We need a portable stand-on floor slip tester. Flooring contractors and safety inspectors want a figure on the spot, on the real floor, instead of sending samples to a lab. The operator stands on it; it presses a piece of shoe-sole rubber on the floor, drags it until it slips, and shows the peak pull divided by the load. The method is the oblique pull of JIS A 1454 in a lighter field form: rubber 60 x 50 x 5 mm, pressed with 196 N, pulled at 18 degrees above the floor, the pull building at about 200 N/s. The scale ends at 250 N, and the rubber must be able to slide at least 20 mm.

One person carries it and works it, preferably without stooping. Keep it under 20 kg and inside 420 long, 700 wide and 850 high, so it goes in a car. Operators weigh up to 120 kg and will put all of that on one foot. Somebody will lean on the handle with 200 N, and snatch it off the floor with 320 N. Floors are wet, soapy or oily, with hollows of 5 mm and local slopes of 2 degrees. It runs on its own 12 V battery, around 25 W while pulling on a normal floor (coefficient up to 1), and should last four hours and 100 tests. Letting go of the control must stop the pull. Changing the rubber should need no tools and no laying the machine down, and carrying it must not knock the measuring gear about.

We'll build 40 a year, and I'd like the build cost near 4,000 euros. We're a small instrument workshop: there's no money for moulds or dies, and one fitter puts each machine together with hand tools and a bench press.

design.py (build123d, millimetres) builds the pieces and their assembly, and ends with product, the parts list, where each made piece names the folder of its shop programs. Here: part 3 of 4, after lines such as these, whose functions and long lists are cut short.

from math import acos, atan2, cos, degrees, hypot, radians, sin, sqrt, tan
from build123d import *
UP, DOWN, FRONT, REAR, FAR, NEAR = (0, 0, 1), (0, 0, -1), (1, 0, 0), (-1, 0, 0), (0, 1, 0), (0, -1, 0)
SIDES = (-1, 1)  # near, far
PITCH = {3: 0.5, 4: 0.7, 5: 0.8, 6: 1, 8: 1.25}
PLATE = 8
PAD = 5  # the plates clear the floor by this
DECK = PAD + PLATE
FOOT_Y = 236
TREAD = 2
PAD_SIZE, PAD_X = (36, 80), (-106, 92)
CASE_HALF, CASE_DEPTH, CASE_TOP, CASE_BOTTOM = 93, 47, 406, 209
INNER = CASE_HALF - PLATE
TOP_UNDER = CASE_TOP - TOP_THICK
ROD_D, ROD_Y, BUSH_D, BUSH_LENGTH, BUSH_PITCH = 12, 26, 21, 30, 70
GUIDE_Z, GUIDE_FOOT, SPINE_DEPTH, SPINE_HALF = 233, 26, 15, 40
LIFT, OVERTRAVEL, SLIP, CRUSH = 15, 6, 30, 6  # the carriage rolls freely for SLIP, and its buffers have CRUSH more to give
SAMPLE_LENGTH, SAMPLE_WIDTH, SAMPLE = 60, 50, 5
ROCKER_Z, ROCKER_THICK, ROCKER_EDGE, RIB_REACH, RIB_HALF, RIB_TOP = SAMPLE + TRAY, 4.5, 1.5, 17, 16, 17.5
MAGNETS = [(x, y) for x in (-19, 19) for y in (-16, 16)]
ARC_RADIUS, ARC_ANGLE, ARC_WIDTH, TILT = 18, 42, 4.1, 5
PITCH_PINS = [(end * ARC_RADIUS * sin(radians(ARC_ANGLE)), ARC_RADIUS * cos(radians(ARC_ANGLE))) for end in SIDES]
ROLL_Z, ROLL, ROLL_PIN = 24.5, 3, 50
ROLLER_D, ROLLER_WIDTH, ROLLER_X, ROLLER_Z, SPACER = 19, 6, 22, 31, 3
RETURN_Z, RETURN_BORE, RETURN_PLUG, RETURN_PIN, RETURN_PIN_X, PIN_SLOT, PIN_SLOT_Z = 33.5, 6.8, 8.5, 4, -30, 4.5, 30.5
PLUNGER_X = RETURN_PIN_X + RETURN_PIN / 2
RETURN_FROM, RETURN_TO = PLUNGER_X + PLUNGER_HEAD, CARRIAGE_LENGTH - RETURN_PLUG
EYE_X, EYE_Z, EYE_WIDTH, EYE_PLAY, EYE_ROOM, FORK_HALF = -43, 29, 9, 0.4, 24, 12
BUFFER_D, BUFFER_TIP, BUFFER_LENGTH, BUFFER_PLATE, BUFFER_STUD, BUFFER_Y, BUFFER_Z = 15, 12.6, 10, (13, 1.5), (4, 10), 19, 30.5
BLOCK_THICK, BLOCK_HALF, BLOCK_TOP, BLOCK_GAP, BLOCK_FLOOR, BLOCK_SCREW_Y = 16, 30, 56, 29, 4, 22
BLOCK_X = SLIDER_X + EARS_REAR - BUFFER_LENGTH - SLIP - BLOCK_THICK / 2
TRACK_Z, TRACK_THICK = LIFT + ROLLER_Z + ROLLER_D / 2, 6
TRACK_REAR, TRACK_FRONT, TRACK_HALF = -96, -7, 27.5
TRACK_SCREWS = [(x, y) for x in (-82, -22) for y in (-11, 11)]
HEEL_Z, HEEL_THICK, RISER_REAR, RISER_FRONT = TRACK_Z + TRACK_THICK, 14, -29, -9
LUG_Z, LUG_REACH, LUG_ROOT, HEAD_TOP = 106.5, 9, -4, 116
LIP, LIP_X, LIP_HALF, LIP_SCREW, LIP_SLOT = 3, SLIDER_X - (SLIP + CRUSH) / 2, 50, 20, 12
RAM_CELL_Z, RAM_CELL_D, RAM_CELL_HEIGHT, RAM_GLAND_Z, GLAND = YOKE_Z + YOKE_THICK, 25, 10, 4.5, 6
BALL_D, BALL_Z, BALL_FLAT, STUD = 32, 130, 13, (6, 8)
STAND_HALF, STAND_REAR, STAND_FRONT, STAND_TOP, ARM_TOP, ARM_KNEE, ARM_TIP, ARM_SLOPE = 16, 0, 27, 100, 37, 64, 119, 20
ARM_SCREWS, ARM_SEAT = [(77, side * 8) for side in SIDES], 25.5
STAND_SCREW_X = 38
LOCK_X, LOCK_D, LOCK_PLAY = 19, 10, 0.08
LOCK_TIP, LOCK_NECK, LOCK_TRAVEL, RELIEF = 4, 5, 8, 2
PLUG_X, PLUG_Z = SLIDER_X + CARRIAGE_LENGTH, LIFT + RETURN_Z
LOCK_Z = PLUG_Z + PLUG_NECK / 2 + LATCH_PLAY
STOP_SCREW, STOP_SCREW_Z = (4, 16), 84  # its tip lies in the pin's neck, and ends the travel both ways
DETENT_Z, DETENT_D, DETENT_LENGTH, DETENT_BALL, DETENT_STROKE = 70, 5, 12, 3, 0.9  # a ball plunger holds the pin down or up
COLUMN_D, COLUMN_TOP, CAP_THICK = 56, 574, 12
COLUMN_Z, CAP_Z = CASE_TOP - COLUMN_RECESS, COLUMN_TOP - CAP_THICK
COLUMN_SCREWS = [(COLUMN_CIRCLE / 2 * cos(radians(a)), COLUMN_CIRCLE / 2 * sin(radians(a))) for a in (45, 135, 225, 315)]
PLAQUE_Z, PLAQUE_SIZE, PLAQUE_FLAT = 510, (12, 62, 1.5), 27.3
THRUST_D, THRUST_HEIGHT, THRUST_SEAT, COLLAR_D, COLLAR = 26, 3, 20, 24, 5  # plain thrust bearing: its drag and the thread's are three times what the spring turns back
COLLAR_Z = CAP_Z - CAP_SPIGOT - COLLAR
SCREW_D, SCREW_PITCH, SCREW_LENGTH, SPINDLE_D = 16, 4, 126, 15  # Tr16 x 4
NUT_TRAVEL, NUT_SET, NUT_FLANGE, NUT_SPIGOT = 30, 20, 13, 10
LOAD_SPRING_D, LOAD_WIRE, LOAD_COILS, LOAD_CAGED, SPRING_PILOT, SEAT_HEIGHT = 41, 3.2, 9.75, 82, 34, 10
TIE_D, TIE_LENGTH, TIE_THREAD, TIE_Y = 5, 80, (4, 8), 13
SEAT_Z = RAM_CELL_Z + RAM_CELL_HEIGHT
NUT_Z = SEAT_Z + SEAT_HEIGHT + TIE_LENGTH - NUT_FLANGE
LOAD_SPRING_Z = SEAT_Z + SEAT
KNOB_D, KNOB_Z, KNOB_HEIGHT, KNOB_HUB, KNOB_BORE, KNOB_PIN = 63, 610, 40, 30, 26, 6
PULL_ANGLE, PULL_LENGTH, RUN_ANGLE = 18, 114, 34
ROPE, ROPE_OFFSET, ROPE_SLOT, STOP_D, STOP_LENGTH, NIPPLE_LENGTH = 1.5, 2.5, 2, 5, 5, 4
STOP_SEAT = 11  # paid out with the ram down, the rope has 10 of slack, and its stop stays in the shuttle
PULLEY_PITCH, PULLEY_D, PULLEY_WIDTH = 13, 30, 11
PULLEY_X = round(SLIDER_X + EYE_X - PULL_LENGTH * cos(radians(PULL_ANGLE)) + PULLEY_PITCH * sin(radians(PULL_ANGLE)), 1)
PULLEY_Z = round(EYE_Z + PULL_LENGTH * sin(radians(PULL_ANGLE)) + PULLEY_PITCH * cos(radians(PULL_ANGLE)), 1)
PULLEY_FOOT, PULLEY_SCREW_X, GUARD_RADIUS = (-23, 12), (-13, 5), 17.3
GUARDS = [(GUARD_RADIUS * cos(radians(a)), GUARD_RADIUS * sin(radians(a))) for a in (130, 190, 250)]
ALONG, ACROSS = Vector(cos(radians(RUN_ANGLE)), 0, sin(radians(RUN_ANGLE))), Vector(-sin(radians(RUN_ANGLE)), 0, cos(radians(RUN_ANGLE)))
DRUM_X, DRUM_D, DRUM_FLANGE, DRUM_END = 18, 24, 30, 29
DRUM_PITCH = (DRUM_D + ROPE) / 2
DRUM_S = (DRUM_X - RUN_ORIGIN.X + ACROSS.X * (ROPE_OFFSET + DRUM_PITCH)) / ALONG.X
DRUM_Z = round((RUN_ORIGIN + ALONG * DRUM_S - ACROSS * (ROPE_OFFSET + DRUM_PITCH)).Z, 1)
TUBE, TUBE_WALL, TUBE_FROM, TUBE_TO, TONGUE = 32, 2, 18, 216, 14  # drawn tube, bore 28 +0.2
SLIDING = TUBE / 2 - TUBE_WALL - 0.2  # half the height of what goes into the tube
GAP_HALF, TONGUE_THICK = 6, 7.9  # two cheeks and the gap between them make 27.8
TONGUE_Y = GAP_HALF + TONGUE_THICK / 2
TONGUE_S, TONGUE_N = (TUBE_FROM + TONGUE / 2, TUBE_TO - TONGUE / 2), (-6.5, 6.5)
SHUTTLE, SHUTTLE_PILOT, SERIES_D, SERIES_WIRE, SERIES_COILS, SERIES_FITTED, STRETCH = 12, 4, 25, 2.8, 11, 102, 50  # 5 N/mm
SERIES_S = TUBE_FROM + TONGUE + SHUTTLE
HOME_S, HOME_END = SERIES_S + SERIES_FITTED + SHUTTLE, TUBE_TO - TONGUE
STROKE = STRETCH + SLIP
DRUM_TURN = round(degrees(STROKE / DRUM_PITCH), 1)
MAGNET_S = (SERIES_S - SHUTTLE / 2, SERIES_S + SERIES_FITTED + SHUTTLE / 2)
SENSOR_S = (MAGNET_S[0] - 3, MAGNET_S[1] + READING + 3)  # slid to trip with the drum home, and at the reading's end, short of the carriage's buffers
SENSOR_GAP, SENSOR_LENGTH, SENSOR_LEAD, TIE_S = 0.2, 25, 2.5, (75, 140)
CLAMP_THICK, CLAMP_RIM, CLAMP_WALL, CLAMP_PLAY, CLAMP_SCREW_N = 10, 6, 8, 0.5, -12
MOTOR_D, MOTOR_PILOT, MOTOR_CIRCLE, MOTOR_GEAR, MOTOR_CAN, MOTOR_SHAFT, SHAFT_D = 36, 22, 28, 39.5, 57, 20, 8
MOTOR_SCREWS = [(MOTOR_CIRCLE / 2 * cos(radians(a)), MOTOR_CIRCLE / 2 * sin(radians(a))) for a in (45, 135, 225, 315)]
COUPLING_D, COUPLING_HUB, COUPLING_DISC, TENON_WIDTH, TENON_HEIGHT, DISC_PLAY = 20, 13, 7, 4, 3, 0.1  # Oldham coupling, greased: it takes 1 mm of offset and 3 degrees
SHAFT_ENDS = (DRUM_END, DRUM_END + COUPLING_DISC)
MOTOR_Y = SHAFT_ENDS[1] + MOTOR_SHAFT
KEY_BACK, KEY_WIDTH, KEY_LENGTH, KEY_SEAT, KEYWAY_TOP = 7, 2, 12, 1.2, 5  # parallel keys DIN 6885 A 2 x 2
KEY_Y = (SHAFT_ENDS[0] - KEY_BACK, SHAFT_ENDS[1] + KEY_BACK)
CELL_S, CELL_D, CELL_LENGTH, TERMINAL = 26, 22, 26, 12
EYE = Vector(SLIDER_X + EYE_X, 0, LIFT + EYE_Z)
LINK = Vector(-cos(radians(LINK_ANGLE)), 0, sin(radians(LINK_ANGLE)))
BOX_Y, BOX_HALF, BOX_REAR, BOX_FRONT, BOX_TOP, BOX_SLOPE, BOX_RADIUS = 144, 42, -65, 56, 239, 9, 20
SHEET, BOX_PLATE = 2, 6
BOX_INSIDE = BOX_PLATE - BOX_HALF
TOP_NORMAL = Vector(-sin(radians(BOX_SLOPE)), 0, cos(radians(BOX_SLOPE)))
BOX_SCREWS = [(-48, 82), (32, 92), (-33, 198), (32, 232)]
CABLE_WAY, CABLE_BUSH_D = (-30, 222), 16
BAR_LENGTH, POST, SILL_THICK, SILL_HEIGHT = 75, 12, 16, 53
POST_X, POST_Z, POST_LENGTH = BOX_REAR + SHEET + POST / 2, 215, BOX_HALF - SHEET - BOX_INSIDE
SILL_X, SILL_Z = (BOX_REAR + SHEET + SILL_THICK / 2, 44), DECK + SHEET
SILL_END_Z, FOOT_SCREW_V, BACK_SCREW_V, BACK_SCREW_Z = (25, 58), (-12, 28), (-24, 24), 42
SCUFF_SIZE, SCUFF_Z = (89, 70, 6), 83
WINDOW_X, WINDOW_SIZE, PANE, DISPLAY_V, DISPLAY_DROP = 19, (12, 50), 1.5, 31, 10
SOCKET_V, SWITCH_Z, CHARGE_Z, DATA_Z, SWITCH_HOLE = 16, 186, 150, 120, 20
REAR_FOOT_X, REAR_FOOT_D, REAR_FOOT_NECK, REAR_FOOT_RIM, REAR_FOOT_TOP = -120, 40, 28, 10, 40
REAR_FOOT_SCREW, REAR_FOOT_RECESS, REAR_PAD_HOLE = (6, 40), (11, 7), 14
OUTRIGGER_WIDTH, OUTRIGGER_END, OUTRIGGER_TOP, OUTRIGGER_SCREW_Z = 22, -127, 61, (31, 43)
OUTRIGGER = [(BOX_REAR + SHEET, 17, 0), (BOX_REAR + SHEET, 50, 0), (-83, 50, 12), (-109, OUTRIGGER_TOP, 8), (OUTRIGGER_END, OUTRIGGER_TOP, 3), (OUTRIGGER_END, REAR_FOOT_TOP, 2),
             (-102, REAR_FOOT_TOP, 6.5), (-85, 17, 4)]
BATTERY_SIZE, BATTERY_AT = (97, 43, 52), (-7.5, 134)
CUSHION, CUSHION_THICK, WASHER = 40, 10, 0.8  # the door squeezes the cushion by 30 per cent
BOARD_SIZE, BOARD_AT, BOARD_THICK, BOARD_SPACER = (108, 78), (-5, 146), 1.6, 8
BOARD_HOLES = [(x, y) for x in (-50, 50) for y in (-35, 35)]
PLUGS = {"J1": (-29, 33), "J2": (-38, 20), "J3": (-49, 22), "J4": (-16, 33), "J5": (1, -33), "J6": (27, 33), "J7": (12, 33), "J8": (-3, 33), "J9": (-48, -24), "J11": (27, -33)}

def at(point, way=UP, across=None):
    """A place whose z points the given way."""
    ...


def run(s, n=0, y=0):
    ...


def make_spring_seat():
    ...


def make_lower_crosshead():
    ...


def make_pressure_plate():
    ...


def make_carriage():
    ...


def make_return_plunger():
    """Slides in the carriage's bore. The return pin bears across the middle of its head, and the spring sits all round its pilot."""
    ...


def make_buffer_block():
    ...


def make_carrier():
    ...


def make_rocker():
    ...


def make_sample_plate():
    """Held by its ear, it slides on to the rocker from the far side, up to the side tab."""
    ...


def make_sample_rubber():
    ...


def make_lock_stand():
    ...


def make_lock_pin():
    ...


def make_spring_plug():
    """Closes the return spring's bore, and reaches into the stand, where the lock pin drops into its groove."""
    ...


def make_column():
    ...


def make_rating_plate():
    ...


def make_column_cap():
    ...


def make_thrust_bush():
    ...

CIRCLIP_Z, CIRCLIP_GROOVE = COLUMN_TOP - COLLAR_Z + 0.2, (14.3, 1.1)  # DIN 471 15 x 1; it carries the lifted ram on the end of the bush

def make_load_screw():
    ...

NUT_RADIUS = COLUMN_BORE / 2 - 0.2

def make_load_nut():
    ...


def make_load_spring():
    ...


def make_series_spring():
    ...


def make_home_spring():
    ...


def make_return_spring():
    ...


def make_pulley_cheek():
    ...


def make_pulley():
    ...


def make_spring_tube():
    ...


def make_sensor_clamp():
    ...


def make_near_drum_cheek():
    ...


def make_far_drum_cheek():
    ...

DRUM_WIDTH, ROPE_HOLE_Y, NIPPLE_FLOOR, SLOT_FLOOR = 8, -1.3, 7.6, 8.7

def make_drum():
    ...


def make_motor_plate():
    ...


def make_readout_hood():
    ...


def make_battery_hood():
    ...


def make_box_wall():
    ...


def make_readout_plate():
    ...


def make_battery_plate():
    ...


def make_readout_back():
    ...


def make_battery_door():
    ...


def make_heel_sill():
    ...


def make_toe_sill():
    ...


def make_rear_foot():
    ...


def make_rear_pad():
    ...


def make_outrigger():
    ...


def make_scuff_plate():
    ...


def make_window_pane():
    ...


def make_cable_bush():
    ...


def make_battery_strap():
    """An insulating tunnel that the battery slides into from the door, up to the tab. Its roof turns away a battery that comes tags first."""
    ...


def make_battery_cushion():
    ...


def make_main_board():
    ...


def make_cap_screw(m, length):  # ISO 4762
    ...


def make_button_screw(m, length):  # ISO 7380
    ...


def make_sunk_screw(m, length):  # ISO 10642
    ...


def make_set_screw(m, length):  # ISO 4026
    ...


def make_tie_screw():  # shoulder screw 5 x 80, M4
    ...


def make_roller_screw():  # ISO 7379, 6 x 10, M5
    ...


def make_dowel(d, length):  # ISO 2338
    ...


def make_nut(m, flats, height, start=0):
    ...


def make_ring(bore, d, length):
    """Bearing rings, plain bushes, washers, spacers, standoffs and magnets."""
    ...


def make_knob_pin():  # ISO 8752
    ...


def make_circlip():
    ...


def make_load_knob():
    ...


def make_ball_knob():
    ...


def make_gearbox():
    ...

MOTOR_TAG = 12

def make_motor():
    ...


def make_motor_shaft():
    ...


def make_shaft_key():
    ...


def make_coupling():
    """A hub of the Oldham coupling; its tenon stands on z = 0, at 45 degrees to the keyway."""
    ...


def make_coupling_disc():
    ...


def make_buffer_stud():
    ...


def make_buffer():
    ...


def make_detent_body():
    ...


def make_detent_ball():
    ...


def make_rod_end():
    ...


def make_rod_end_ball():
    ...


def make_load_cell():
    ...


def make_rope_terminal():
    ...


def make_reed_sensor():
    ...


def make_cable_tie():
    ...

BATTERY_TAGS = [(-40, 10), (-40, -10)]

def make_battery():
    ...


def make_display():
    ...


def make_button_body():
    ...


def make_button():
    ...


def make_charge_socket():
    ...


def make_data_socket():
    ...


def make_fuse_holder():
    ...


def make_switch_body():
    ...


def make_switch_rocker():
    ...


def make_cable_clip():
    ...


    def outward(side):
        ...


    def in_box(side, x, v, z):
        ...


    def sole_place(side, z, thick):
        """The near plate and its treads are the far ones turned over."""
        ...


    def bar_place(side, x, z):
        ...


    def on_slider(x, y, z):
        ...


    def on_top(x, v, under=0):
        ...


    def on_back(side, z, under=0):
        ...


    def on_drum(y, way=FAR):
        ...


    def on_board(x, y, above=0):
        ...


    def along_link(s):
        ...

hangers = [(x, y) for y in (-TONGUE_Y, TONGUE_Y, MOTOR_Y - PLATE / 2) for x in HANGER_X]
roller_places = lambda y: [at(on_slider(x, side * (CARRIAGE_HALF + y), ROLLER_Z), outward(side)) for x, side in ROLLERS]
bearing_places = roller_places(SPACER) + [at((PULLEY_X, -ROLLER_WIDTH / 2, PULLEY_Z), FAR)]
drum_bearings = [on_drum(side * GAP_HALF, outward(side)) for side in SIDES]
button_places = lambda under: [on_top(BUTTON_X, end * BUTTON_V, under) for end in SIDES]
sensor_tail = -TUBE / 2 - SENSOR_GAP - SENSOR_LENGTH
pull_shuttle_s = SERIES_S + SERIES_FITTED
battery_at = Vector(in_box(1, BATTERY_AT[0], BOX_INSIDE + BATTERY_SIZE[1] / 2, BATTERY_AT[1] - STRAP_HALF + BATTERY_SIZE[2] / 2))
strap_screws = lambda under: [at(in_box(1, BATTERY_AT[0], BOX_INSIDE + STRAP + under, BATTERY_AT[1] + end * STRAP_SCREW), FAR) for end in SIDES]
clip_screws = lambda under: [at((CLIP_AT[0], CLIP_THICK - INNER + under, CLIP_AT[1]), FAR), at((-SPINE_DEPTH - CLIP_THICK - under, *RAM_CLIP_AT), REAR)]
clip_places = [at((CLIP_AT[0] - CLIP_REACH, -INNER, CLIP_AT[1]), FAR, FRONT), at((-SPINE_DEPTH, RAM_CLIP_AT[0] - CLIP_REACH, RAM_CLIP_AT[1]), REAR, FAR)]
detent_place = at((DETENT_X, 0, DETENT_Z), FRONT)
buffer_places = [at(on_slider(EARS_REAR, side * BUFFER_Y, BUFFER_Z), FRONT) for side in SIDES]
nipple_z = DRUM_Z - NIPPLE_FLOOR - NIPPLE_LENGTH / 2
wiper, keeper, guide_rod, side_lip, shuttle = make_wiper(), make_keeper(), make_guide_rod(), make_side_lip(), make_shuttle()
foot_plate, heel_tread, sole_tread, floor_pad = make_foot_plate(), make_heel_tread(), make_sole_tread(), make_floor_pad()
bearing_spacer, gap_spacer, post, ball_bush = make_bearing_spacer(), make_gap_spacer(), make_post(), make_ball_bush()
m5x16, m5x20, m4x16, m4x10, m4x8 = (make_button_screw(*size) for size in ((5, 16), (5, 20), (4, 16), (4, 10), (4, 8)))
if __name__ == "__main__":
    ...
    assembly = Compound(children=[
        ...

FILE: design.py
        Pos(0, 0, SEAT_Z) * make_spring_seat(),  # Spring seat-1
        Pos(0, 0, SEAT_Z + SEAT_HEIGHT) * m5x16,  # Seat screw-1
        *[Pos(0, side * TIE_Y, SEAT_Z + SEAT_HEIGHT) * make_tie_screw() for side in SIDES],  # Tie screw
        Pos(0, 0, HEEL_Z) * make_lower_crosshead(),  # Lower crosshead-1
        *[at((0, side * ROD_Y, LUG_Z), DOWN) * make_button_screw(6, 16) for side in SIDES],  # Lower rod screw
        Pos(0, 0, TRACK_Z) * make_pressure_plate(),  # Pressure plate-1
        *[at((x, y, TRACK_Z), DOWN) * make_sunk_screw(4, 12) for x, y in TRACK_SCREWS],  # Track screw
        Pos(on_slider(RETURN_PIN_X, 0, PIN_SLOT_Z + 0.5)) * make_dowel(RETURN_PIN, 28),  # Return pin-1
        *[at((LIP_X, side * TRACK_HALF, LIFT + ROLLER_Z), UP, (side, 0, 0)) * side_lip for side in SIDES],  # Side lip
        *[at((LIP_X + end * LIP_SCREW, side * (TRACK_HALF + LIP), HEEL_Z + HEEL_THICK / 2), outward(side)) * m4x10 for side in SIDES for end in SIDES],  # Lip screw
        Pos(on_slider(0, 0, ROLL_Z)) * make_carriage(),  # Carriage-1
        *[place * make_roller_screw() for place in roller_places(-1)],  # Roller screw
        *[place * bearing_spacer for place in roller_places(0) + [at((PULLEY_X, side * ROLLER_WIDTH / 2, PULLEY_Z), outward(side)) for side in SIDES]],  # Bearing spacer
        *[place * make_ring(6, 10.2, ROLLER_WIDTH) for place in bearing_places],  # Roller inner ring
        *[place * make_ring(10.26, ROLLER_D, ROLLER_WIDTH) for place in bearing_places],  # Roller outer ring
        at(on_slider(PLUNGER_X, 0, RETURN_Z), FRONT) * make_return_plunger(),  # Return plunger-1
        at(on_slider(RETURN_FROM, 0, RETURN_Z), FRONT) * make_return_spring(),  # Return spring-1
        at((PLUG_X, 0, PLUG_Z), FRONT, UP) * make_spring_plug(),  # Spring plug-1
        *[place * make_buffer_stud() for place in buffer_places],  # Buffer stud
        *[place * make_buffer() for place in buffer_places],  # Buffer
        Pos(BLOCK_X, 0, DECK) * make_buffer_block(),  # Buffer block-1
        *[at((BLOCK_X, side * BLOCK_SCREW_Y, PAD), DOWN) * m5x20 for side in SIDES],  # Block screw
        Pos(on_slider(0, 0, ROLL_Z)) * make_carrier(),  # Carrier-1
        *[at(on_slider(x, -RIB_HALF, z), FAR) * make_dowel(4, 2 * RIB_HALF) for x, z in PITCH_PINS],  # Pitch pin
        at(on_slider(-ROLL_PIN / 2, 0, ROLL_Z), FRONT) * make_dowel(6, ROLL_PIN),  # Roll pin-1
        Pos(on_slider(0, 0, ROCKER_Z)) * make_rocker(),  # Rocker-1
        *[Pos(on_slider(x, y, ROCKER_Z)) * make_ring(0, 10, 3) for x, y in MAGNETS],  # Sample magnet
        Pos(on_slider(0, 0, SAMPLE)) * make_sample_plate(),  # Sample plate-1
        Pos(on_slider(0, 0, 0)) * make_sample_rubber(),  # Sample rubber-1
        at(EYE + Vector(0, -FORK_HALF, 0), FAR) * make_dowel(6, 24),  # Eye pin-1
        at(EYE, -LINK, LINK.cross(Vector(FAR))) * make_rod_end_ball(),  # Rod end ball-1
        at(EYE, -LINK, LINK.cross(Vector(FAR))) * make_rod_end(),  # Rod end-1
        along_link(CELL_S - 3) * make_nut(6, 10, 3),  # Cell nut-1
        along_link(CELL_S) * make_load_cell(),  # Load cell-1
        along_link(CELL_S + CELL_LENGTH) * make_rope_terminal(),  # Rope terminal-1
        Pos(0, 0, DECK) * make_lock_stand(),  # Lock stand-1
        *[Pos(x, y, ARM_SEAT) * make_cap_screw(5, 20) for x, y in ARM_SCREWS],  # Stand screw
        at((STAND_SCREW_X, 0, PAD), DOWN) * m5x20,  # Stand foot screw-1
        Pos(LOCK_X, 0, LOCK_Z) * make_lock_pin(),  # Lock pin-1
        at((STAND_REAR, 0, STOP_SCREW_Z), REAR) * make_button_screw(*STOP_SCREW),  # Stop screw-1
        detent_place * make_detent_body(),  # Detent body-1
        detent_place * make_detent_ball(),  # Detent ball-1
        Pos(LOCK_X, 0, BALL_Z - BALL_FLAT) * make_ball_knob(),  # Ball knob-1
        Pos(0, 0, COLUMN_Z) * make_column(),  # Column-1
        at((PLAQUE_FLAT, 0, PLAQUE_Z), FRONT, FAR) * make_rating_plate(),  # Rating plate-1
        Pos(0, 0, CAP_Z) * make_column_cap(),  # Column cap-1
        *[at((x, y, TOP_UNDER), DOWN) * make_cap_screw(3, 20) for x, y in COLUMN_SCREWS],  # Column screw
        *[Pos(x, y, COLUMN_TOP) * make_button_screw(3, 18) for x, y in COLUMN_SCREWS],  # Cap screw
        Pos(0, 0, COLLAR_Z + COLLAR) * make_thrust_bush(),  # Thrust bush-1
        Pos(0, 0, COLLAR_Z) * make_load_screw(),  # Load screw-1
        Pos(0, 0, COLLAR_Z + CIRCLIP_Z) * make_circlip(),  # Circlip-1
        Pos(0, 0, KNOB_Z) * make_load_knob(),  # Load knob-1
        at((0, -KNOB_HUB / 2, KNOB_Z + KNOB_PIN), NEAR, UP) * make_knob_pin(),  # Knob pin-1
        Pos(0, 0, NUT_Z) * make_load_nut(),  # Load nut-1
        at((10 - NUT_RADIUS, 0, NUT_Z + NUT_FLANGE / 2), REAR) * make_dowel(6, 16),  # Pointer-1
        Pos(0, 0, LOAD_SPRING_Z) * make_load_spring(),  # Load spring-1
        *[Pos(PULLEY_X, side * TONGUE_Y, PULLEY_Z) * make_pulley_cheek() for side in SIDES],  # Pulley cheek
        *[at((PULLEY_X + x, side * TONGUE_Y, PAD), DOWN) * m4x16 for side in SIDES for x in PULLEY_SCREW_X],  # Pulley screw
        at((PULLEY_X, -GAP_HALF - PLATE, PULLEY_Z), FAR) * make_dowel(6, 28),  # Pulley pin-1

        *[at((PULLEY_X + x, -GAP_HALF - PLATE, PULLEY_Z + z), FAR) * make_dowel(3, 28) for x, z in GUARDS],  # Rope guard
        at((PULLEY_X, 0, PULLEY_Z), FAR) * make_pulley(),  # Pulley-1
        at(run(TUBE_FROM), ACROSS, ALONG) * make_spring_tube(),  # Spring tube-1
        *[at(run(s, n, side * TUBE / 2), outward(side)) * m4x8 for side in SIDES for s in TONGUE_S for n in TONGUE_N],  # Tube screw
        *[place * shuttle for place in (at(run(SERIES_S), ALONG, ACROSS), at(run(pull_shuttle_s), -ALONG, -ACROSS))],  # Shuttle
        *[at(run(s, 0, 3.5 - SLIDING), NEAR) * make_ring(0, 6, 3) for s in MAGNET_S],  # Sensor magnet
        at(run(SERIES_S), ALONG) * make_series_spring(),  # Series spring-1
        at(run(HOME_S), ALONG) * make_home_spring(),  # Home spring-1
        *[place * make_ring(0, STOP_D, STOP_LENGTH) for place in (at(run(SERIES_S - SHUTTLE + STOP_SEAT, -ROPE_OFFSET), -ALONG), at(run(HOME_S - STOP_SEAT, ROPE_OFFSET), ALONG))],  # Rope stop
        at((DRUM_X, ROPE_HOLE_Y, DRUM_Z - NIPPLE_FLOOR), DOWN) * make_ring(0, STOP_D, NIPPLE_LENGTH),  # Rope nipple-1
        *[at(run(s), ALONG, ACROSS) * make_sensor_clamp() for s in SENSOR_S],  # Sensor clamp
        *[at(run(s, CLAMP_SCREW_N, TUBE / 2 + CLAMP_WALL), FAR) * make_set_screw(4, 8) for s in SENSOR_S],  # Clamp screw
        *[at(run(s, 0, sensor_tail), NEAR) * make_reed_sensor() for s in SENSOR_S],  # Reed sensor
        *[at(run(s, 0, -TUBE / 2 - CLAMP_WALL), NEAR) * make_nut(5, 8, 2.5) for s in SENSOR_S],  # Sensor nut
        *[at(run(s), ALONG, ACROSS) * make_cable_tie() for s in TIE_S],  # Cable tie
        Pos(DRUM_X, -TONGUE_Y, DRUM_Z) * make_near_drum_cheek(),  # Near drum cheek-1
        Pos(DRUM_X, TONGUE_Y, DRUM_Z) * make_far_drum_cheek(),  # Far drum cheek-1
        Pos(DRUM_X, MOTOR_Y - PLATE / 2, DRUM_Z) * make_motor_plate(),  # Motor plate-1
        *[Pos(x, y, GUIDE_Z + GUIDE_FOOT) * make_cap_screw(4, 35) for x, y in hangers],  # Hanger screw
        *[place * make_ring(8, 12.5, 7) for place in drum_bearings],  # Drum inner ring
        *[place * make_ring(12.56, 22, 7) for place in drum_bearings],  # Drum outer ring
        on_drum(0) * make_drum(),  # Drum-1
        *[on_drum(y, way) * make_coupling() for y, way in zip(SHAFT_ENDS, (FAR, NEAR))],  # Coupling
        on_drum(sum(SHAFT_ENDS) / 2) * make_coupling_disc(),  # Coupling disc-1
        *[on_drum(y) * make_shaft_key() for y in KEY_Y],  # Shaft key
        *[Pos(DRUM_X, y, DRUM_Z + SHAFT_D / 2 + 5) * make_set_screw(4, 5) for y in KEY_Y],  # Set screw
        on_drum(MOTOR_Y, NEAR) * make_gearbox(),  # Gearbox-1
        on_drum(MOTOR_Y, NEAR) * make_motor(),  # Motor-1
        on_drum(MOTOR_Y, NEAR) * make_motor_shaft(),  # Motor shaft-1
        *[at((DRUM_X + x, MOTOR_Y - PLATE, DRUM_Z + z), NEAR) * make_cap_screw(3, 14) for x, z in MOTOR_SCREWS],  # Motor screw
        *[place * make_cable_clip() for place in clip_places],  # Cable clip
        *[place * make_ring(4.3, 9, WASHER) for place in clip_screws(0) + strap_screws(0)],  # Washer
        *[place * m4x10 for place in clip_screws(WASHER)],  # Clip screw
        *[at((x, side * CASE_HALF, z), outward(side)) * gap_spacer for side in SIDES for x, z in BOX_SCREWS],  # Gap spacer
        *[at((CABLE_WAY[0], side * CASE_HALF, CABLE_WAY[1]), outward(side)) * make_cable_bush() for side in SIDES],  # Cable bush
        Pos(in_box(-1, 0, BOX_PLATE / 2 - BOX_HALF, DECK)) * make_readout_plate(),  # Readout plate-1
        Pos(in_box(1, 0, BOX_PLATE / 2 - BOX_HALF, DECK)) * make_battery_plate(),  # Battery plate-1
        *[at(in_box(side, x, BOX_INSIDE, z), outward(side)) * make_button_screw(6, 22) for side in SIDES for x, z in BOX_SCREWS],  # Box screw
        *[bar_place(side, SILL_X[0], SILL_Z) * make_heel_sill() for side in SIDES],  # Heel sill
        *[bar_place(side, SILL_X[1], SILL_Z) * make_toe_sill() for side in SIDES],  # Toe sill
        *[at(in_box(side, x, -BOX_HALF, z), outward(-side)) * make_sunk_screw(5, 16) for side in SIDES for x in SILL_X for z in SILL_END_Z],  # Sill screw
        *[bar_place(side, POST_X, POST_Z) * post for side in SIDES],  # Post
        *[at(in_box(side, POST_X, -BOX_HALF, POST_Z), outward(-side)) * make_sunk_screw(4, 16) for side in SIDES],  # Post screw
        *[Pos(in_box(side, OUTRIGGER[0][0], 0, OUTRIGGER[0][1])) * make_outrigger() for side in SIDES],  # Outrigger
        *[at(in_box(side, SILL_X[0] + SILL_THICK / 2, 0, z), FRONT) * make_cap_screw(5, 25) for side in SIDES for z in OUTRIGGER_SCREW_Z],  # Outrigger screw
        *[Pos(in_box(side, REAR_FOOT_X, 0, PAD)) * make_rear_foot() for side in SIDES],  # Rear foot
        *[Pos(in_box(side, REAR_FOOT_X, 0, 0)) * make_rear_pad() for side in SIDES],  # Rear pad
        *[at(in_box(side, REAR_FOOT_X, 0, PAD + REAR_FOOT_RECESS[1]), DOWN) * make_cap_screw(*REAR_FOOT_SCREW) for side in SIDES],  # Rear foot screw
        Pos(in_box(-1, 0, 0, DECK)) * make_readout_hood(),  # Readout hood-1
        Pos(in_box(1, 0, 0, DECK)) * make_battery_hood(),  # Battery hood-1
        *[Pos(in_box(side, 0, BOX_HALF - SHEET / 2, DECK)) * make_box_wall() for side in SIDES],  # Box wall
        *[at(in_box(side, 0, BOX_HALF, SCUFF_Z), outward(side), FRONT) * make_scuff_plate() for side in SIDES],  # Scuff plate
        Pos(in_box(-1, BOX_REAR, 0, DECK)) * make_readout_back(),  # Readout back-1
        Pos(in_box(1, BOX_REAR, 0, DECK)) * make_battery_door(),  # Battery door-1
        *[at(in_box(side, BOX_REAR, v, z), REAR) * m4x10 for side in SIDES for v, z in [(v, BACK_SCREW_Z) for v in BACK_SCREW_V] + [(0, POST_Z)]],  # Back screw
        *[sole_place(side, PAD, PLATE) * foot_plate for side in SIDES],  # Foot plate
        *[sole_place(side, DECK, TREAD) * heel_tread for side in SIDES],  # Heel tread
        *[sole_place(side, DECK, TREAD) * sole_tread for side in SIDES],  # Sole tread
        *[Pos(x, side * (FOOT_Y - 4), 0) * floor_pad for side in SIDES for x in PAD_X],  # Floor pad
        *[at(in_box(side, x, v, PAD), DOWN) * make_button_screw(6, 20) for side in SIDES for x in SILL_X for v in FOOT_SCREW_V],  # Foot screw
        on_top(WINDOW_X, 0, SHEET + PANE) * make_window_pane(),  # Window pane-1
        *[on_top(WINDOW_X, end * DISPLAY_V, DISPLAY_DROP) * make_ring(3, 4.2, DISPLAY_DROP) for end in SIDES],  # Display standoff
        on_top(WINDOW_X, 0, DISPLAY_DROP) * make_display(),  # Display-1
        *[on_top(WINDOW_X, end * DISPLAY_V, DISPLAY_DROP + BOARD_THICK) * Rot(180, 0, 0) * make_button_screw(3, 8) for end in SIDES],  # Display screw
        *[place * make_button_body() for place in button_places(0)],  # Button body
        *[place * make_button() for place in button_places(0)],  # Button
        *[place * make_nut(12, 14, -3, -SHEET) for place in button_places(0)],  # Button nut
        on_back(-1, SWITCH_Z) * make_switch_body(),  # Power switch-1
        on_back(-1, SWITCH_Z) * make_switch_rocker(),  # Switch rocker-1
        on_back(-1, CHARGE_Z) * make_charge_socket(),  # Charge socket-1
        on_back(-1, DATA_Z) * make_data_socket(),  # Data socket-1
        on_back(1, SWITCH_Z) * make_fuse_holder(),  # Fuse holder-1
        *[on_back(side, z, SHEET + 3) * make_nut(12, 14, 3) for side, z in ((-1, CHARGE_Z), (-1, DATA_Z), (1, SWITCH_Z))],  # Panel nut
        at(on_board(0, 0, -BOARD_THICK), NEAR, FRONT) * make_main_board(),  # Main board-1
        *[at(on_board(x, y, -BOARD_THICK), FAR) * make_ring(3.2, 6, BOARD_SPACER) for x, y in BOARD_HOLES],  # Board spacer
        *[at(on_board(x, y), NEAR) * make_button_screw(3, 14) for x, y in BOARD_HOLES],  # Board screw
        Pos(battery_at) * make_battery(),  # Battery-1
        Pos(in_box(1, BATTERY_AT[0], BOX_INSIDE, BATTERY_AT[1])) * make_battery_strap(),  # Battery strap-1
        *[place * m4x10 for place in strap_screws(WASHER)],  # Strap screw
        at((BOX_REAR + SHEET, battery_at.Y, battery_at.Z), FRONT, FAR) * make_battery_cushion(),  # Battery cushion-1
    ])

    def copies(name, *numbers):
        return [f"{name}-{k}" for k in numbers or (1,)]

    def first(name, count):
        return copies(name, *range(1, count + 1))

    def made(material, finish, *names, **more):
        return {name: {"folder": name.lower().replace(" ", "_"), "material": material, "finish": finish, **more} for name in names}

    def standard(size, *names, finish="stainless steel"):
        return {name: {"bought": size, "finish": finish} for name in names}

    def unit(name, material, finish, grams, *threads):
        return {"bought": name, "material": material, "finish": finish, "grams": grams, **({"threads": list(threads)} if threads else {})}

    def thread(male, d, pitch, start, end, x=0, y=0):
        return {"male": male, "d": d, "pitch": pitch, "from": [x, y, start], "to": [x, y, end]}

    def put(what, way=UP, travel=30):
        return {"put": what, "from": list(way), "travel": travel}

    def start(name):
        return {"put": copies(name) if "-" not in name else [name]}

    def group(name, *steps):
        return {"group": name, "steps": list(steps)}

    def bearing(kind, *numbers):
        return copies(f"{kind} inner ring", *numbers) + copies(f"{kind} outer ring", *numbers)

    def knob_turn(travel):
        return 360 * travel / SCREW_PITCH

    def joint(name, kind, on, moves, point, axis, **more):
        return {"name": name, "type": kind, "on": on, "moves": moves, "at": list(point), "axis": list(axis), **more}

    def cable(d, finish, *points):
        return {"d": d, "finish": finish, "through": [[body, list(point), list(way)] for body, point, way in points]}

    def lead(d, *points):
        """A lead that stays on the frame."""
        return cable(d, "black rubber", *[("frame", point, way) for point, way in points])

    def through_bush(side, dx, dz):
        """Both mouths of a cable bush, from the far side toward the near one."""
        ys = sorted((side * INNER, side * (BOX_Y + BOX_INSIDE)), reverse=True)
        return [((CABLE_WAY[0] + dx, y, CABLE_WAY[1] + dz), NEAR) for y in ys]

    def to_plug(name, dx=0):
        x, y = PLUGS[name]
        return [(on_board(x + dx, y, 14), FAR), (on_board(x + dx, y), FAR)]

    def round_pulley(angle):
        """A point of the rope on the pulley, where it heads at this angle above the rear."""
        way = Vector(-cos(radians(angle)), 0, sin(radians(angle)))
        return ("frame", Vector(PULLEY_X, 0, PULLEY_Z) + Vector(-way.Z, 0, way.X) * PULLEY_PITCH, way)

    def round_drum(angle):
        """A point of the rope's dead turns; it comes out of the drum's slot at 225 degrees."""
        spoke = Vector(-sin(radians(angle)), 0, cos(radians(angle)))
        return ("drum", Vector(DRUM_X, ROPE_HOLE_Y + ROPE * (angle - 225) / 360, DRUM_Z) + spoke * DRUM_PITCH, Vector(spoke.Z, 0, -spoke.X))

    def side_box(side, plate, back, inside, through_back=()):
        k, out, inward = (side + 3) // 2, outward(side), outward(-side)
        four, two = range(4 * k - 3, 4 * k + 1), (2 * k - 1, 2 * k)
        return [
            group(f"heel {k}", start(f"Heel sill-{k}"), put(copies("Outrigger", k), REAR), put(copies("Outrigger screw", *two), FRONT)),
            group(f"chassis {k}", start(plate), put([f"@heel {k}"], out), put(copies("Toe sill", k), out), put(copies("Sill screw", *four), inward)),
            put(copies("Gap spacer", *four) + copies("Cable bush", k), out), put([f"@chassis {k}"], out, 70), put(copies("Box screw", *four), out),
            *inside,
            put([f"@hood {k}"], out, 90), put(copies("Post screw", k), inward),
            group(f"foot {k}", start(f"Foot plate-{k}"), put(copies("Heel tread", k) + copies("Sole tread", k)), put(copies("Floor pad", *two), DOWN)),
            put([f"@foot {k}"], DOWN), put(copies("Foot screw", *four), DOWN),
            *through_back, put([back], REAR, 90), put(copies("Back screw", 3 * k - 2, 3 * k - 1, 3 * k), REAR),
            group(f"rear foot {k}", start(f"Rear foot-{k}"), put(copies("Rear pad", k), DOWN)), put([f"@rear foot {k}"], DOWN), put(copies("Rear foot screw", k), DOWN, 55),
        ]

    GEAR_MOTOR = "planetary gear motor 36 mm, 12 V, 139:1, 3 N m at 34 rpm and 2 A, shaft 8 with keyway"
    OLDHAM = "Oldham coupling 20 x 33, both bores 8 with keyway 2, stainless hubs, bronze disc, 7 N m"
    BUFFER = "rubber foot with stud 15 x 10, M4 x 10, 9 kg"
    DETENT = "ball plunger M5 x 12, slot, steel, 6 to 12 N"
    ROD_END = "rod end M6, male, right-hand, bore 6, 6 kN"
    PUSH_BUTTON = "panel push button 12 mm, momentary, flush, 2 A"
    POWER_SWITCH = "round rocker switch, hole 20, on-off, 6 A 250 V"
    motor_end = MOTOR_Y + MOTOR_GEAR + MOTOR_CAN + 6
    gland_way = LINK.cross(Vector(NEAR))
    cell_gland = EYE + LINK * (CELL_S + CELL_LENGTH / 2) + gland_way * (CELL_D / 2 + GLAND)
    clip, ram_clip = (place.position + place.z_axis.direction * 2.7 for place in clip_places)
    battery_tags = [battery_at + Vector(x, y, BATTERY_SIZE[2] / 2 + 6) for x, y in BATTERY_TAGS]

    product = {
        "name": "Portable stand-on floor slip tester",
        "yearly": 40,
        "pieces": {
            **made("aluminium 6061-T6", "aluminium", "Base plate", "Foot plate", "Near cheek", "Far cheek", "Front plate", "Top plate", "Guide block", "Keeper", "Bush spacer",
                   "Front spacer", "Gap spacer", "Upper crosshead", "Lower crosshead", "Spring seat", "Lock stand", "Column", "Column cap", "Pulley cheek", "Pulley", "Near drum cheek",
                   "Far drum cheek", "Motor plate", "Readout plate", "Battery plate", "Heel sill", "Toe sill", "Outrigger", "Side lip", "Sensor clamp", "Buffer block"),
            **made("aluminium 6061-T6", "#dfe3e0 paint", "Post"),
            **made("aluminium 6061-T6", "black paint", "Rear foot"),
            **made("aluminium 6063-T6", "aluminium", "Spring tube"),
            **made("aluminium 5052-H32", "aluminium", "Rear cover", "Rating plate"),
            **made("aluminium 5052-H32", "#f2c200 paint", "Warning plate"),
            **made("aluminium 5052-H32", "#dfe3e0 paint", "Readout hood", "Battery hood", "Box wall", "Readout back", "Battery door"),
            **made("stainless steel 304", "stainless steel", "Loop handle", "Short grip"),
            **made("stainless steel 303", "stainless steel", "Carriage", "Rocker", "Bearing spacer", "Drum", "Load screw", "Lock pin", "Spring plug"),
            **made("stainless steel 420", "stainless steel", "Pressure plate"),
            **made("stainless steel 430", "stainless steel", "Sample plate"),
            **made("hardened shaft steel", "chrome", "Guide rod"),
            **made("phosphor bronze", "bronze", "Load nut", "Thrust bush", "Carrier"),
            **made("spring steel", "zinc steel", "Load spring", "Series spring"),
            **made("stainless steel 304", "stainless steel", "Return spring", "Home spring"),
            **made("PA12", "white plastic", "Battery strap"),
            **made("acetal (POM)", "white plastic", "Shuttle", "Cable bush", "Return plunger"),
            **made("rubber", "#27332f rubber", "Heel tread", "Sole tread", "Floor pad", "Rear pad", "Sample rubber"),  # treads and pads are oil-proof NBR
            **made("foam", "black foam", "Battery cushion"),
            **made("felt", "grey felt", "Wiper"),
            **made("ABS", "#c2c0ae plastic", "Scuff plate"),
            **made("acrylic", "#5c0c26 plastic", "Window pane"),
            **made("FR4", "green plastic", "Main board"),
            # Screws are A2-70, greased. Those of the ram, the spring's cage, the rollers, the spring plug, the buffers, the coupling, the rope terminal, the detent and the ball knob go in with medium threadlocker.
            **standard("ISO7380 M5x16", "Cheek screw", "Front screw", "Seat screw"),
            **standard("ISO7380 M5x20", "Stand foot screw", "Block screw"),
            **standard("ISO7380 M5x40", "Middle screw"),
            **standard("ISO7380 M4x16", "Base screw", "Edge screw", "Pulley screw", "Stop screw"),
            **standard("ISO7380 M4x10", "Cover screw", "Lip screw", "Clip screw", "Back screw", "Strap screw"),
            **standard("ISO7380 M4x8", "Tube screw"),
            **standard("ISO7380 M4x20", "Eave screw"),
            **standard("ISO7380 M3x8", "Display screw"),
            **standard("ISO7380 M3x14", "Board screw"),
            **standard("ISO7380 M3x18", "Cap screw"),
            **standard("ISO7380 M6x16", "Lower rod screw"),
            **standard("ISO7380 M6x20", "Foot screw"),
            **standard("ISO7380 M6x22", "Box screw"),
            **standard("ISO4762 M3x14", "Motor screw"),
            **standard("ISO4762 M3x20", "Column screw"),
            **standard("ISO4762 M4x35", "Loop screw", "Hanger screw"),
            **standard("ISO4762 M5x20", "Stand screw"),
            **standard("ISO4762 M5x25", "Grip screw", "Outrigger screw"),
            **standard("ISO4762 M6x20", "Upper rod screw"),
            **standard("ISO4762 M6x40", "Rear foot screw"),
            **standard("ISO10642 M3x10", "Keeper screw"),
            **standard("ISO10642 M4x12", "Track screw"),
            **standard("ISO10642 M4x16", "Post screw"),
            **standard("ISO10642 M5x16", "Sill screw"),
            **standard("ISO4026 M4x5", "Set screw"),
            **standard("ISO4026 M4x8", "Clamp screw"),
            **standard("ISO7089 M4", "Washer"),
            **standard("ISO4035 M5", "Sensor nut"),
            **standard("ISO4035 M6", "Cell nut"),
            **standard("CLINCH M4", "Clinch nut"),
            **standard("ISO2338 3x16", "Cheek dowel"),
            **standard("ISO2338 3x28", "Rope guard"),
            **standard("ISO2338 4x28", "Return pin"),
            **standard("ISO2338 4x32", "Pitch pin"),
            **standard("ISO2338 6x24", "Eye pin"),
            **standard("ISO2338 6x28", "Pulley pin"),
            **standard("ISO2338 6x50", "Roll pin"),  # all pins are m6
            **standard("BEARING 626", "Roller inner ring", "Roller outer ring"),
            **standard("BEARING 608", "Drum inner ring", "Drum outer ring"),
            **standard("MAGNET 10x3", "Sample magnet", finish="nickel"),
            **standard("MAGNET 6x3", "Sensor magnet", finish="nickel"),
            **standard("FOOT 20x5", "Tail foot", finish="black rubber"),
            **standard("STANDOFF M3x10", "Display standoff"),
            "Roller screw": unit("shoulder screw 6 x 10, M5, ISO 7379, 12.9", "alloy steel 12.9", "blackened steel", 5.9, thread(True, 5, 0.8, -2.4, -9.5)),
            "Tie screw": unit("shoulder screw 5 x 80, M4, 12.9", "alloy steel 12.9", "blackened steel", 15, thread(True, 4, PITCH[4], -2, -TIE_THREAD[1])),
            "Ball bush": unit("linear ball bush 12 x 21 x 30, standard, 410 N", "bearing steel", "ground steel", 32),
            "Pointer": unit("hardened dowel pin 6 m6 x 16, steel, ISO 8734", "hardened steel, 60 HRC", "ground steel", 3.6),
            "Circlip": unit("shaft circlip DIN 471 15 x 1, groove 14.3 x 1.1", "spring steel", "blackened spring steel", 0.7),
            "Knob pin": unit("slotted spring pin ISO 8752 4 x 30, heavy duty, 11.24 kN", "spring steel", "blackened steel", 1.8),
            "Load knob": unit("fluted hand knob 63 mm, steel bush bored 15, black", "phenolic plastic", "black plastic", 85),
            "Ball knob": unit("ball knob with brass insert 32 mm, M6, black", "phenolic plastic with a brass insert", "polished black plastic", 26, thread(False, 6, 1, 0, STUD[1] + 1)),
            "Gearbox": unit(GEAR_MOTOR, "steel and zinc", "steel", 182, *[thread(False, 3, 0.5, 0, -7, x, y) for x, y in MOTOR_SCREWS]),
            "Motor": unit(GEAR_MOTOR, "zinc steel", "grey zinc steel", 215),
            "Motor shaft": unit(GEAR_MOTOR, "steel C45", "steel", 11),
            "Shaft key": unit("parallel key DIN6885 A 2 x 2 x 12, steel C45", "steel C45", "steel", 0.4),
            "Coupling": unit(OLDHAM, "stainless steel", "stainless steel", 27, {"male": False, "d": 4, "pitch": PITCH[4], "from": [-COUPLING_D / 2, 0, -KEY_BACK], "to": [-SHAFT_D / 2, 0, -KEY_BACK]}),
            "Coupling disc": unit(OLDHAM, "aluminium bronze", "bronze", 12),
            "Buffer stud": unit(BUFFER, "zinc steel", "zinc steel", 2.4, thread(True, 4, PITCH[4], 0, BUFFER_STUD[1])),
            "Buffer": unit(BUFFER, "rubber", "black rubber", 1.5),
            "Detent body": unit(DETENT, "mild steel", "blackened steel", 1.3, thread(True, DETENT_D, PITCH[DETENT_D], -DETENT_LENGTH, 0)),
            "Detent ball": unit(DETENT, "hardened steel", "hardened steel", 0.1),
            "Ram cell": unit("tension and compression load cell 25 x 10, 500 N, 2 mV/V, 350 ohm, M5 stud and socket, IP67", "stainless steel", "stainless steel", 30,
                             thread(True, 5, 0.8, 0, -10), thread(False, 5, 0.8, RAM_CELL_HEIGHT, RAM_CELL_HEIGHT - 8)),
            "Rod end": unit(ROD_END, "zinc steel", "zinc steel", 13.6, thread(True, 6, 1, -36, -14)),
            "Rod end ball": unit(ROD_END, "bearing steel", "chrome", 5.4),
            "Load cell": unit("in-line tension load cell 500 N, 2 mV/V, 350 ohm, M6, IP67", "stainless steel", "stainless steel", 45, thread(False, 6, 1, 0, 11), thread(False, 6, 1, CELL_LENGTH, CELL_LENGTH - 11)),
            "Rope terminal": unit("swaged stud terminal M6 for 1.5 mm wire rope", "stainless steel", "stainless steel", 5, thread(True, 6, 1, 0, -9)),
            "Rope stop": unit("swaged stop nipple 5 x 5 for 1.5 mm wire rope", "brass", "brass", 0.8),
            "Rope nipple": unit("barrel nipple 5 x 4 for 1.5 mm wire rope", "brass", "brass", 0.6),
            "Reed sensor": unit("magnetic reed sensor, threaded barrel M5 x 25, normally open, 0.5 A, with lead", "stainless steel", "stainless steel", 3, thread(True, 5, 0.8, 0, -SENSOR_LENGTH)),
            "Battery": unit("sealed lead battery 12 V, 1.2 Ah, 97 x 43 x 52", "lead in an ABS case", "dark grey plastic", 570),
            "Display": unit("LED display module, 4 red digits 7.6 mm, 5 V 0.08 A, two-wire", "FR4 and epoxy", "black plastic", 9),
            "Button body": unit(PUSH_BUTTON, "stainless steel 304", "stainless steel", 5, thread(True, 12, 0.75, 0, -12)),
            "Button": unit(PUSH_BUTTON, "stainless steel 304", "stainless steel", 0.8),
            "Button nut": unit(PUSH_BUTTON, "nickel brass", "nickel", 1.1, thread(False, 12, 0.75, -SHEET, -SHEET - 3)),
            "Power switch": unit(POWER_SWITCH, "pa6", "black plastic", 4.1),
            "Switch rocker": unit(POWER_SWITCH, "pc", "black plastic", 1.6),
            "Charge socket": unit("charging socket for a 5.5 x 2.1 plug, M12 barrel, two tags, 24 V 1 A", "pa6, glass-filled", "black plastic", 2.4, thread(True, 12, 1, 0, -12)),
            "Data socket": unit("panel socket M12, 3 pins, 30 V 1 A", "zinc alloy, nickel plated", "nickel", 6, thread(True, 12, 1, 0, -12)),
            "Fuse holder": unit("panel fuse holder M12 with fuse 5 x 20, T 3.15 A", "phenolic", "black plastic", 6, thread(True, 12, 1, 0, -12)),
            "Panel nut": unit("panel nut M12 x 1", "brass, nickel plated", "nickel", 1.5, thread(False, 12, 1, 0, 3)),
            "Board spacer": unit("aluminium spacer M3 x 8, plain", "aluminium", "aluminium", 0.4),
            "Cable tie": {**unit("cable tie 3.6 x 200, nylon, 180 N", "pa66", "black plastic", 0.8), "flexible": True},
            "Cable clip": {**unit("nylon P-clip 3 mm, 10 wide, M4, black", "pa6", "black plastic", 0.5), "flexible": True},
        },
        "bodies": {
            "frame": copies("Base plate"),
            "knob": ["Load screw-1", "Load knob-1", "Knob pin-1", "Circlip-1"],
            "nut": ["Load nut-1", "Pointer-1"],
            "ram": ["Lower crosshead-1", "Upper crosshead-1", "Ram cell-1", "Spring seat-1", "Seat screw-1", "Pressure plate-1", "Return pin-1", "Return plunger-1", "Return spring-1",
                    *first("Tie screw", 2), *first("Guide rod", 2), *first("Upper rod screw", 2), *first("Lower rod screw", 2), *first("Track screw", 4), *first("Side lip", 2), *first("Lip screw", 4)],
            "lock": ["Lock pin-1", "Ball knob-1"],
            "detent": ["Detent ball-1"],
            "carriage": ["Carriage-1", "Spring plug-1", "Eye pin-1", "Rod end ball-1", *first("Roller screw", 4), *first("Bearing spacer", 4), *first("Roller inner ring", 4), *first("Buffer stud", 2), *first("Buffer", 2)],
            **{f"roller {k}": copies("Roller outer ring", k) for k in range(1, 5)},
            "carrier": ["Carrier-1", "Roll pin-1"],
            "slider": ["Rocker-1", "Sample plate-1", "Sample rubber-1", *first("Pitch pin", 2), *first("Sample magnet", 4)],
            "link": ["Rod end-1", "Cell nut-1", "Load cell-1", "Rope terminal-1"],
            "pulley": ["Pulley-1", "Roller outer ring-5"],
            "drum": ["Drum-1", "Coupling disc-1", "Motor shaft-1", "Rope nipple-1", *first("Coupling", 2), *first("Shaft key", 2), *first("Set screw", 2), *first("Drum inner ring", 2)],
            "drive shuttle": ["Shuttle-1", "Sensor magnet-1", "Rope stop-1"],
            "pull shuttle": ["Shuttle-2", "Sensor magnet-2", "Rope stop-2"],
            "zero button": ["Button-1"],
            "run button": ["Button-2"],
            "switch rocker": ["Switch rocker-1"],
        },
        "joins": [
            *[[f"Cheek dowel-{k}", other, "press"] for k, name in ((1, "Near cheek-1"), (2, "Far cheek-1")) for other in (name, "Base plate-1")],
            *[[pin, other, "press"] for pin, other in (
                ("Return pin-1", "Lower crosshead-1"), ("Eye pin-1", "Carriage-1"), ("Pitch pin-1", "Rocker-1"), ("Pitch pin-2", "Rocker-1"), ("Roll pin-1", "Carrier-1"),
                ("Thrust bush-1", "Column cap-1"), ("Pointer-1", "Load nut-1"), ("Knob pin-1", "Load screw-1"), ("Knob pin-1", "Load knob-1"),
                ("Pulley pin-1", "Pulley cheek-1"), ("Pulley pin-1", "Pulley cheek-2"), ("Roller outer ring-5", "Pulley-1"),
                ("Drum outer ring-1", "Near drum cheek-1"), ("Drum outer ring-2", "Far drum cheek-1"), ("Drum inner ring-1", "Drum-1"), ("Drum inner ring-2", "Drum-1"),
                ("Display standoff-1", "Readout hood-1"), ("Display standoff-2", "Readout hood-1"))],
            *[[pin, plate, "press"] for pin in first("Rope guard", 3) for plate in first("Pulley cheek", 2)],
            *[[nut, "Rear cover-1", "press"] for nut in first("Clinch nut", 2)],
            ["Circlip-1", "Load screw-1", "snap"],
            ["Power switch-1", "Readout back-1", "snap"],
            *[[magnet, "Rocker-1", "glue"] for magnet in first("Sample magnet", 4)],
            *[["Sample plate-1", magnet, "magnet"] for magnet in first("Sample magnet", 4)],
            *[[f"Sensor magnet-{k}", f"Shuttle-{k}", "press"] for k in (1, 2)],
            *[[tie, "Spring tube-1", "tie"] for tie in first("Cable tie", 2)],
            *[[foot, "Base plate-1", "glue"] for foot in first("Tail foot", 2)],
            ["Battery cushion-1", "Battery door-1", "glue"],
            ["Sample rubber-1", "Sample plate-1", "glue"],
            ["Rating plate-1", "Column-1", "glue"],
            ["Warning plate-1", "Loop handle-1", "glue"],
            ["Window pane-1", "Readout hood-1", "glue"],
            ["Box wall-1", "Readout hood-1", "weld"],  # TIG corner seams, dressed flush
            ["Box wall-2", "Battery hood-1", "weld"],
            *[[f"Post-{k}", f"Box wall-{k}", "weld"] for k in (1, 2)],
            *[[f"{name}-{k}", f"{other}-{k}", "glue"] for k in (1, 2) for name, other in (("Heel tread", "Foot plate"), ("Sole tread", "Foot plate"), ("Scuff plate", "Box wall"), ("Rear pad", "Rear foot"))],
            *[[f"Floor pad-{k}", f"Foot plate-{(k + 1) // 2}", "glue"] for k in range(1, 5)],
        ],
        "joints": [
            # The standing operator lowers, loads and lifts the ram at this knob, with 0.6 N m at most. Its thread locks itself.
            joint("load knob", "hinge", "frame", "knob", (0, 0, CAP_Z), UP, range=[0, knob_turn(NUT_TRAVEL)]),
            joint("load nut", "slide", "frame", "nut", (0, 0, NUT_Z), DOWN, range=[0, NUT_TRAVEL]),
            joint("ram", "slide", "frame", "ram", (0, 0, GUIDE_Z), UP, range=[-LIFT, 0], holds_by="load"),  # a level floor ends its way down; it follows a hollow one 6 more, to the keeper
            # The ball is pulled up once, with about 12 N, before the operator steps on, and is pushed down again for carrying.
            joint("carriage lock", "slide", "frame", "lock", (LOCK_X, 0, STAND_TOP), UP, range=[0, LOCK_TRAVEL], holds_by=["Detent ball-1", "Lock pin-1"]),
            joint("detent", "slide", "frame", "detent", detent_place.position, REAR, range=[0, DETENT_STROKE]),
            joint("carriage", "slide", "ram", "carriage", on_slider(0, 0, ROLLER_Z), REAR, range=[0, SLIP], after={"carriage lock": LOCK_TRAVEL}),
            *[joint(f"roller {k}", "hinge", "carriage", f"roller {k}", place.position, FAR) for k, place in enumerate(roller_places(SPACER + ROLLER_WIDTH / 2), 1)],
            joint("roll", "hinge", "carriage", "carrier", on_slider(0, 0, ROLL_Z), FRONT, range=[-ROLL, ROLL], holds_by="load"),
            joint("pitch", "hinge", "carrier", "slider", on_slider(0, 0, 0), FAR, range=[-TILT, TILT], holds_by="load"),
            joint("link", "hinge", "carriage", "link", EYE, FAR, slack=True, holds_by="load"),
            joint("pulley", "hinge", "frame", "pulley", (PULLEY_X, 0, PULLEY_Z), FAR),
            joint("drum", "hinge", "frame", "drum", (DRUM_X, 0, DRUM_Z), FAR, range=[0, DRUM_TURN]),
            joint("drive shuttle", "slide", "frame", "drive shuttle", run(SERIES_S), ALONG, range=[0, STROKE]),
            joint("pull shuttle", "slide", "frame", "pull shuttle", run(pull_shuttle_s), ALONG, range=[0, SLIP]),
            *[joint(name, "slide", "frame", name, place.position, -TOP_NORMAL, range=[0, 1.5]) for name, place in zip(("zero button", "run button"), button_places(0))],
            joint("power", "hinge", "frame", "switch rocker", on_back(-1, SWITCH_Z).position, NEAR, range=[0, 20]),
        ],
        "stops": [
            *[{"joint": "carriage lock", "at": end, "between": ["Lock pin-1", "Stop screw-1"]} for end in (0, LOCK_TRAVEL)],
            *[{"joint": "load nut", "at": end, "between": ["Pointer-1", "Column-1"]} for end in (0, NUT_TRAVEL)],
            {"joint": "carriage", "at": 0, "between": ["Roller screw-1", "Side lip-1"]},
            {"joint": "carriage", "at": SLIP, "between": ["Buffer-1", "Buffer block-1"]},
            *[{"joint": "pitch", "at": end * TILT, "between": ["Pitch pin-1", "Carrier-1"]} for end in SIDES],
            *[{"joint": "roll", "at": end * ROLL, "between": ["Carrier-1", "Carriage-1"]} for end in SIDES],
        ],
        "couples": [
            {"follows": "load nut", "drive": "load knob", "ratio": SCREW_PITCH / 360, "between": ["Load nut-1", "Load screw-1"]},
            {"follows": "drive shuttle", "drive": "drum", "ratio": STROKE / DRUM_TURN, "cable": True},
            # The pull rope and the link draw the carriage along with the pull shuttle, but can't push it back: it stays until the sample is lifted, and its own spring brings it home.
            {"follows": "pull shuttle", "drive": "drum", "ratio": SLIP / DRUM_TURN, "cable": True},
            *[{"follows": f"roller {k}", "drive": "carriage", "between": [f"Roller outer ring-{k}", "Pressure plate-1"], "friction": True} for k in range(1, 5)],
        ],
        "followers": [
            {"joint": "ram", "between": ["Tie screw-1", "Load nut-1"], "toward": -1},
            {"joint": "detent", "between": ["Detent ball-1", "Lock pin-1"], "toward": -1},
        ],
        "springs": [
            {"copy": "Load spring-1", "from": ["ram", [0, 0, LOAD_SPRING_Z]], "to": ["nut", [0, 0, NUT_Z]]},
            {"copy": "Series spring-1", "from": ["drive shuttle", list(run(SERIES_S))], "to": ["pull shuttle", list(run(pull_shuttle_s))]},
            {"copy": "Home spring-1", "from": ["pull shuttle", list(run(HOME_S))], "to": ["frame", list(run(HOME_END))]},
            {"copy": "Return spring-1", "from": ["ram", on_slider(RETURN_FROM, 0, RETURN_Z)], "to": ["carriage", on_slider(RETURN_TO, 0, RETURN_Z)]},
        ],
        # 139 to 1 in the gear motor: 43 rpm free, and 3 N m at 34 rpm and 2 A, which is 10.7 W out of 24. The 3 A limit gives 4.7 N m at 29 rpm.
        # Pulse width holds it at 32 rpm: 43 mm of rope a second, so the pull rises by about 210 N/s.
        # With friction and the home spring, a coefficient of 1 (155 N) asks 2.5 N m at 1.7 A, and the end of the scale (250 N) 3.9 N m at 2.5 A for a moment.
        "drives": [{"joint": "drum", "by": ["Gearbox-1", "Motor shaft-1"], "rated": 3, "peak": 4.5, "speed": 192, "brake": False}],

        "tools": [{"on": "Sample rubber-1", "at": on_slider(0, 0, 0), "payload_kg": 0}],  # it presses and drags, and carries nothing
        # Rails
        #   12 V, 3.15 A: battery, panel fuse, J1; the power switch on J2 feeds the board.
        #   Charge, 13.8 V, 0.3 A at most: a plug-in float charger for lead batteries on J3, resetting fuse F1, blocking diode D1 to the battery.
        #   Motor, 12 V, 3 A at most, watched on a shunt: the bridge's upper switches conduct only while the run button is held. Letting go cuts the drive.
        #     The lower switch stays on for the whole run, and only the upper one is pulsed, at 4 kHz; all four are off before the drum reverses.
        #   5 V, 0.17 A: regulator U1, for the bridge, both cells, amplifiers, converter, controller and display.
        # Consumers and inputs; only the two cells, whose pins are alike, share a kind of plug
        #   Gear motor, 2 A: H-bridge Q1 to Q4, J4, two leads.        Load cell: amplifier U2 and converter U3, J5, shielded lead; cut-out at 280 N.
        #   Ram cell, under the load spring: amplifier U5 and the controller's converter, J11, shielded lead.
        #   Home and end sensors: controller, J8.        Zero and run buttons: J7.        Display: J6.        Data socket: J9.
        # A test: the end sensor closes the reading after 25 mm of slip, so the carriage's buffers are never measured.
        # Both cells are zeroed with the ram hanging, so the ram cell then reads the whole load on the sample. The display shows it while the knob is wound down.
        # The controller shows the peak pull, less the return spring's 1.1 N, over that load. It pulls only above 180 N, which takes an operator on the plates.
        # If the load comes only past the fifth tick, the floor is too hollow, and the ram lies on its stop.
        # At the end sensor or the cut-out the drum reverses and pays out to the home sensor, with the sample still on the floor. A run that is broken off pays out at the next press.
        # Only then, with the rope slack and the series spring at rest, does the display show the reading, and the ram is lifted. Lifted too soon, the carriage lands on its buffers.
        # The two ropes are 7 x 19 stainless, bought made up and proof-loaded. Their ends pass through the springs and drop into the slots of shuttles and drum.
        "cables": [
            cable(ROPE, "stainless steel", ("link", EYE + LINK * (CELL_S + CELL_LENGTH + TERMINAL), LINK), *[round_pulley(a) for a in (24, 54, 84, 114, 180 - RUN_ANGLE)],
                  ("pull shuttle", run(HOME_S - STOP_SEAT, ROPE_OFFSET), ALONG)),
            cable(ROPE, "stainless steel", ("drive shuttle", run(SERIES_S - SHUTTLE + STOP_SEAT, -ROPE_OFFSET), ALONG), ("pull shuttle", run(HOME_S, -ROPE_OFFSET), ALONG),
                  ("frame", run(DRUM_S, -ROPE_OFFSET), ALONG), *map(round_drum, range(720, 180, -45)), ("drum", (DRUM_X + STOP_D / 2, ROPE_HOLE_Y, nipple_z), REAR)),
            # The load cell's lead has a service loop: 195 from gland to clip, which are 150 apart at most
            cable(3, "grey rubber", ("link", cell_gland, gland_way), ("link", cell_gland + Vector(0, -22, 24), NEAR), ("frame", (-106, -56, 66), (0.4, -0.5, -0.8)), ("frame", (-78, -68, 50), (1, -0.3, 0)),
                  ("frame", (-50, -79, 86), (0.25, -0.15, 1)), *[("frame", clip + Vector(0, 0, z), UP) for z in (-6, 6)],
                  ("frame", (CABLE_WAY[0], -68, 200), UP), *[("frame", *p) for p in (*through_bush(-1, 0, -4), ((-20, -150, 170), DOWN), *to_plug("J5"))]),
            cable(3, "grey rubber", ("ram", (-RAM_CELL_D / 2 - GLAND, 0, RAM_CELL_Z + RAM_GLAND_Z), REAR), ("frame", (-35, 14, 342), DOWN), ("frame", (-28, -8, 318), (0.3, -0.8, -0.5)),
                  *[("frame", ram_clip + Vector(0, 0, z), DOWN) for z in (6, -6)], ("frame", (-24, -50, 240), (-0.2, -0.7, -0.7)),
                  *[("frame", *p) for p in (*through_bush(-1, 0, 0), ((4, -152, 170), DOWN), *to_plug("J11"))]),
            lead(SENSOR_LEAD, (run(SENSOR_S[0], 0, sensor_tail), NEAR), (run(SENSOR_S[0] + 9, 0, sensor_tail - 9), ALONG), *[(run(s, 0, -(TUBE + SENSOR_LEAD) / 2), ALONG) for s in TIE_S],
                 (run(SENSOR_S[1], 10, -58), NEAR), *through_bush(-1, -3.4, -2), ((-20, -138, 208), (0.6, 0, -0.8)), *to_plug("J8", -2)),
            lead(SENSOR_LEAD, (run(SENSOR_S[1], 0, sensor_tail), NEAR), *through_bush(-1, 3.4, -2), ((-14, -136, 210), (0.6, 0, -0.8)), *to_plug("J8", 2)),
            *[lead(2, ((DRUM_X, motor_end, DRUM_Z + end * MOTOR_TAG), FAR), ((0, motor_end + 18, 220 + 4 * end), REAR), *through_bush(1, *way), *through_bush(-1, *way), ((-22 + 2 * end, -140, 208), DOWN), *to_plug("J4", 2 * end))
              for end, way in zip(SIDES, ((1.3, 3.8), (3.8, 1.6)))],
            lead(2, (battery_tags[0], UP), ((-30, 148, 176), (0.6, 0.6, 0.3)), ((-22, 157, 180), UP), (in_box(1, BOX_REAR + 33, SOCKET_V - 3, SWITCH_Z), REAR)),
            lead(2, (in_box(1, BOX_REAR + 33, SOCKET_V + 3, SWITCH_Z), FRONT), ((-22, 156, 200), UP), *through_bush(1, -1.3, 3.8), *through_bush(-1, -1.3, 3.8), ((-31, -142, 206), DOWN), *to_plug("J1", 2)),
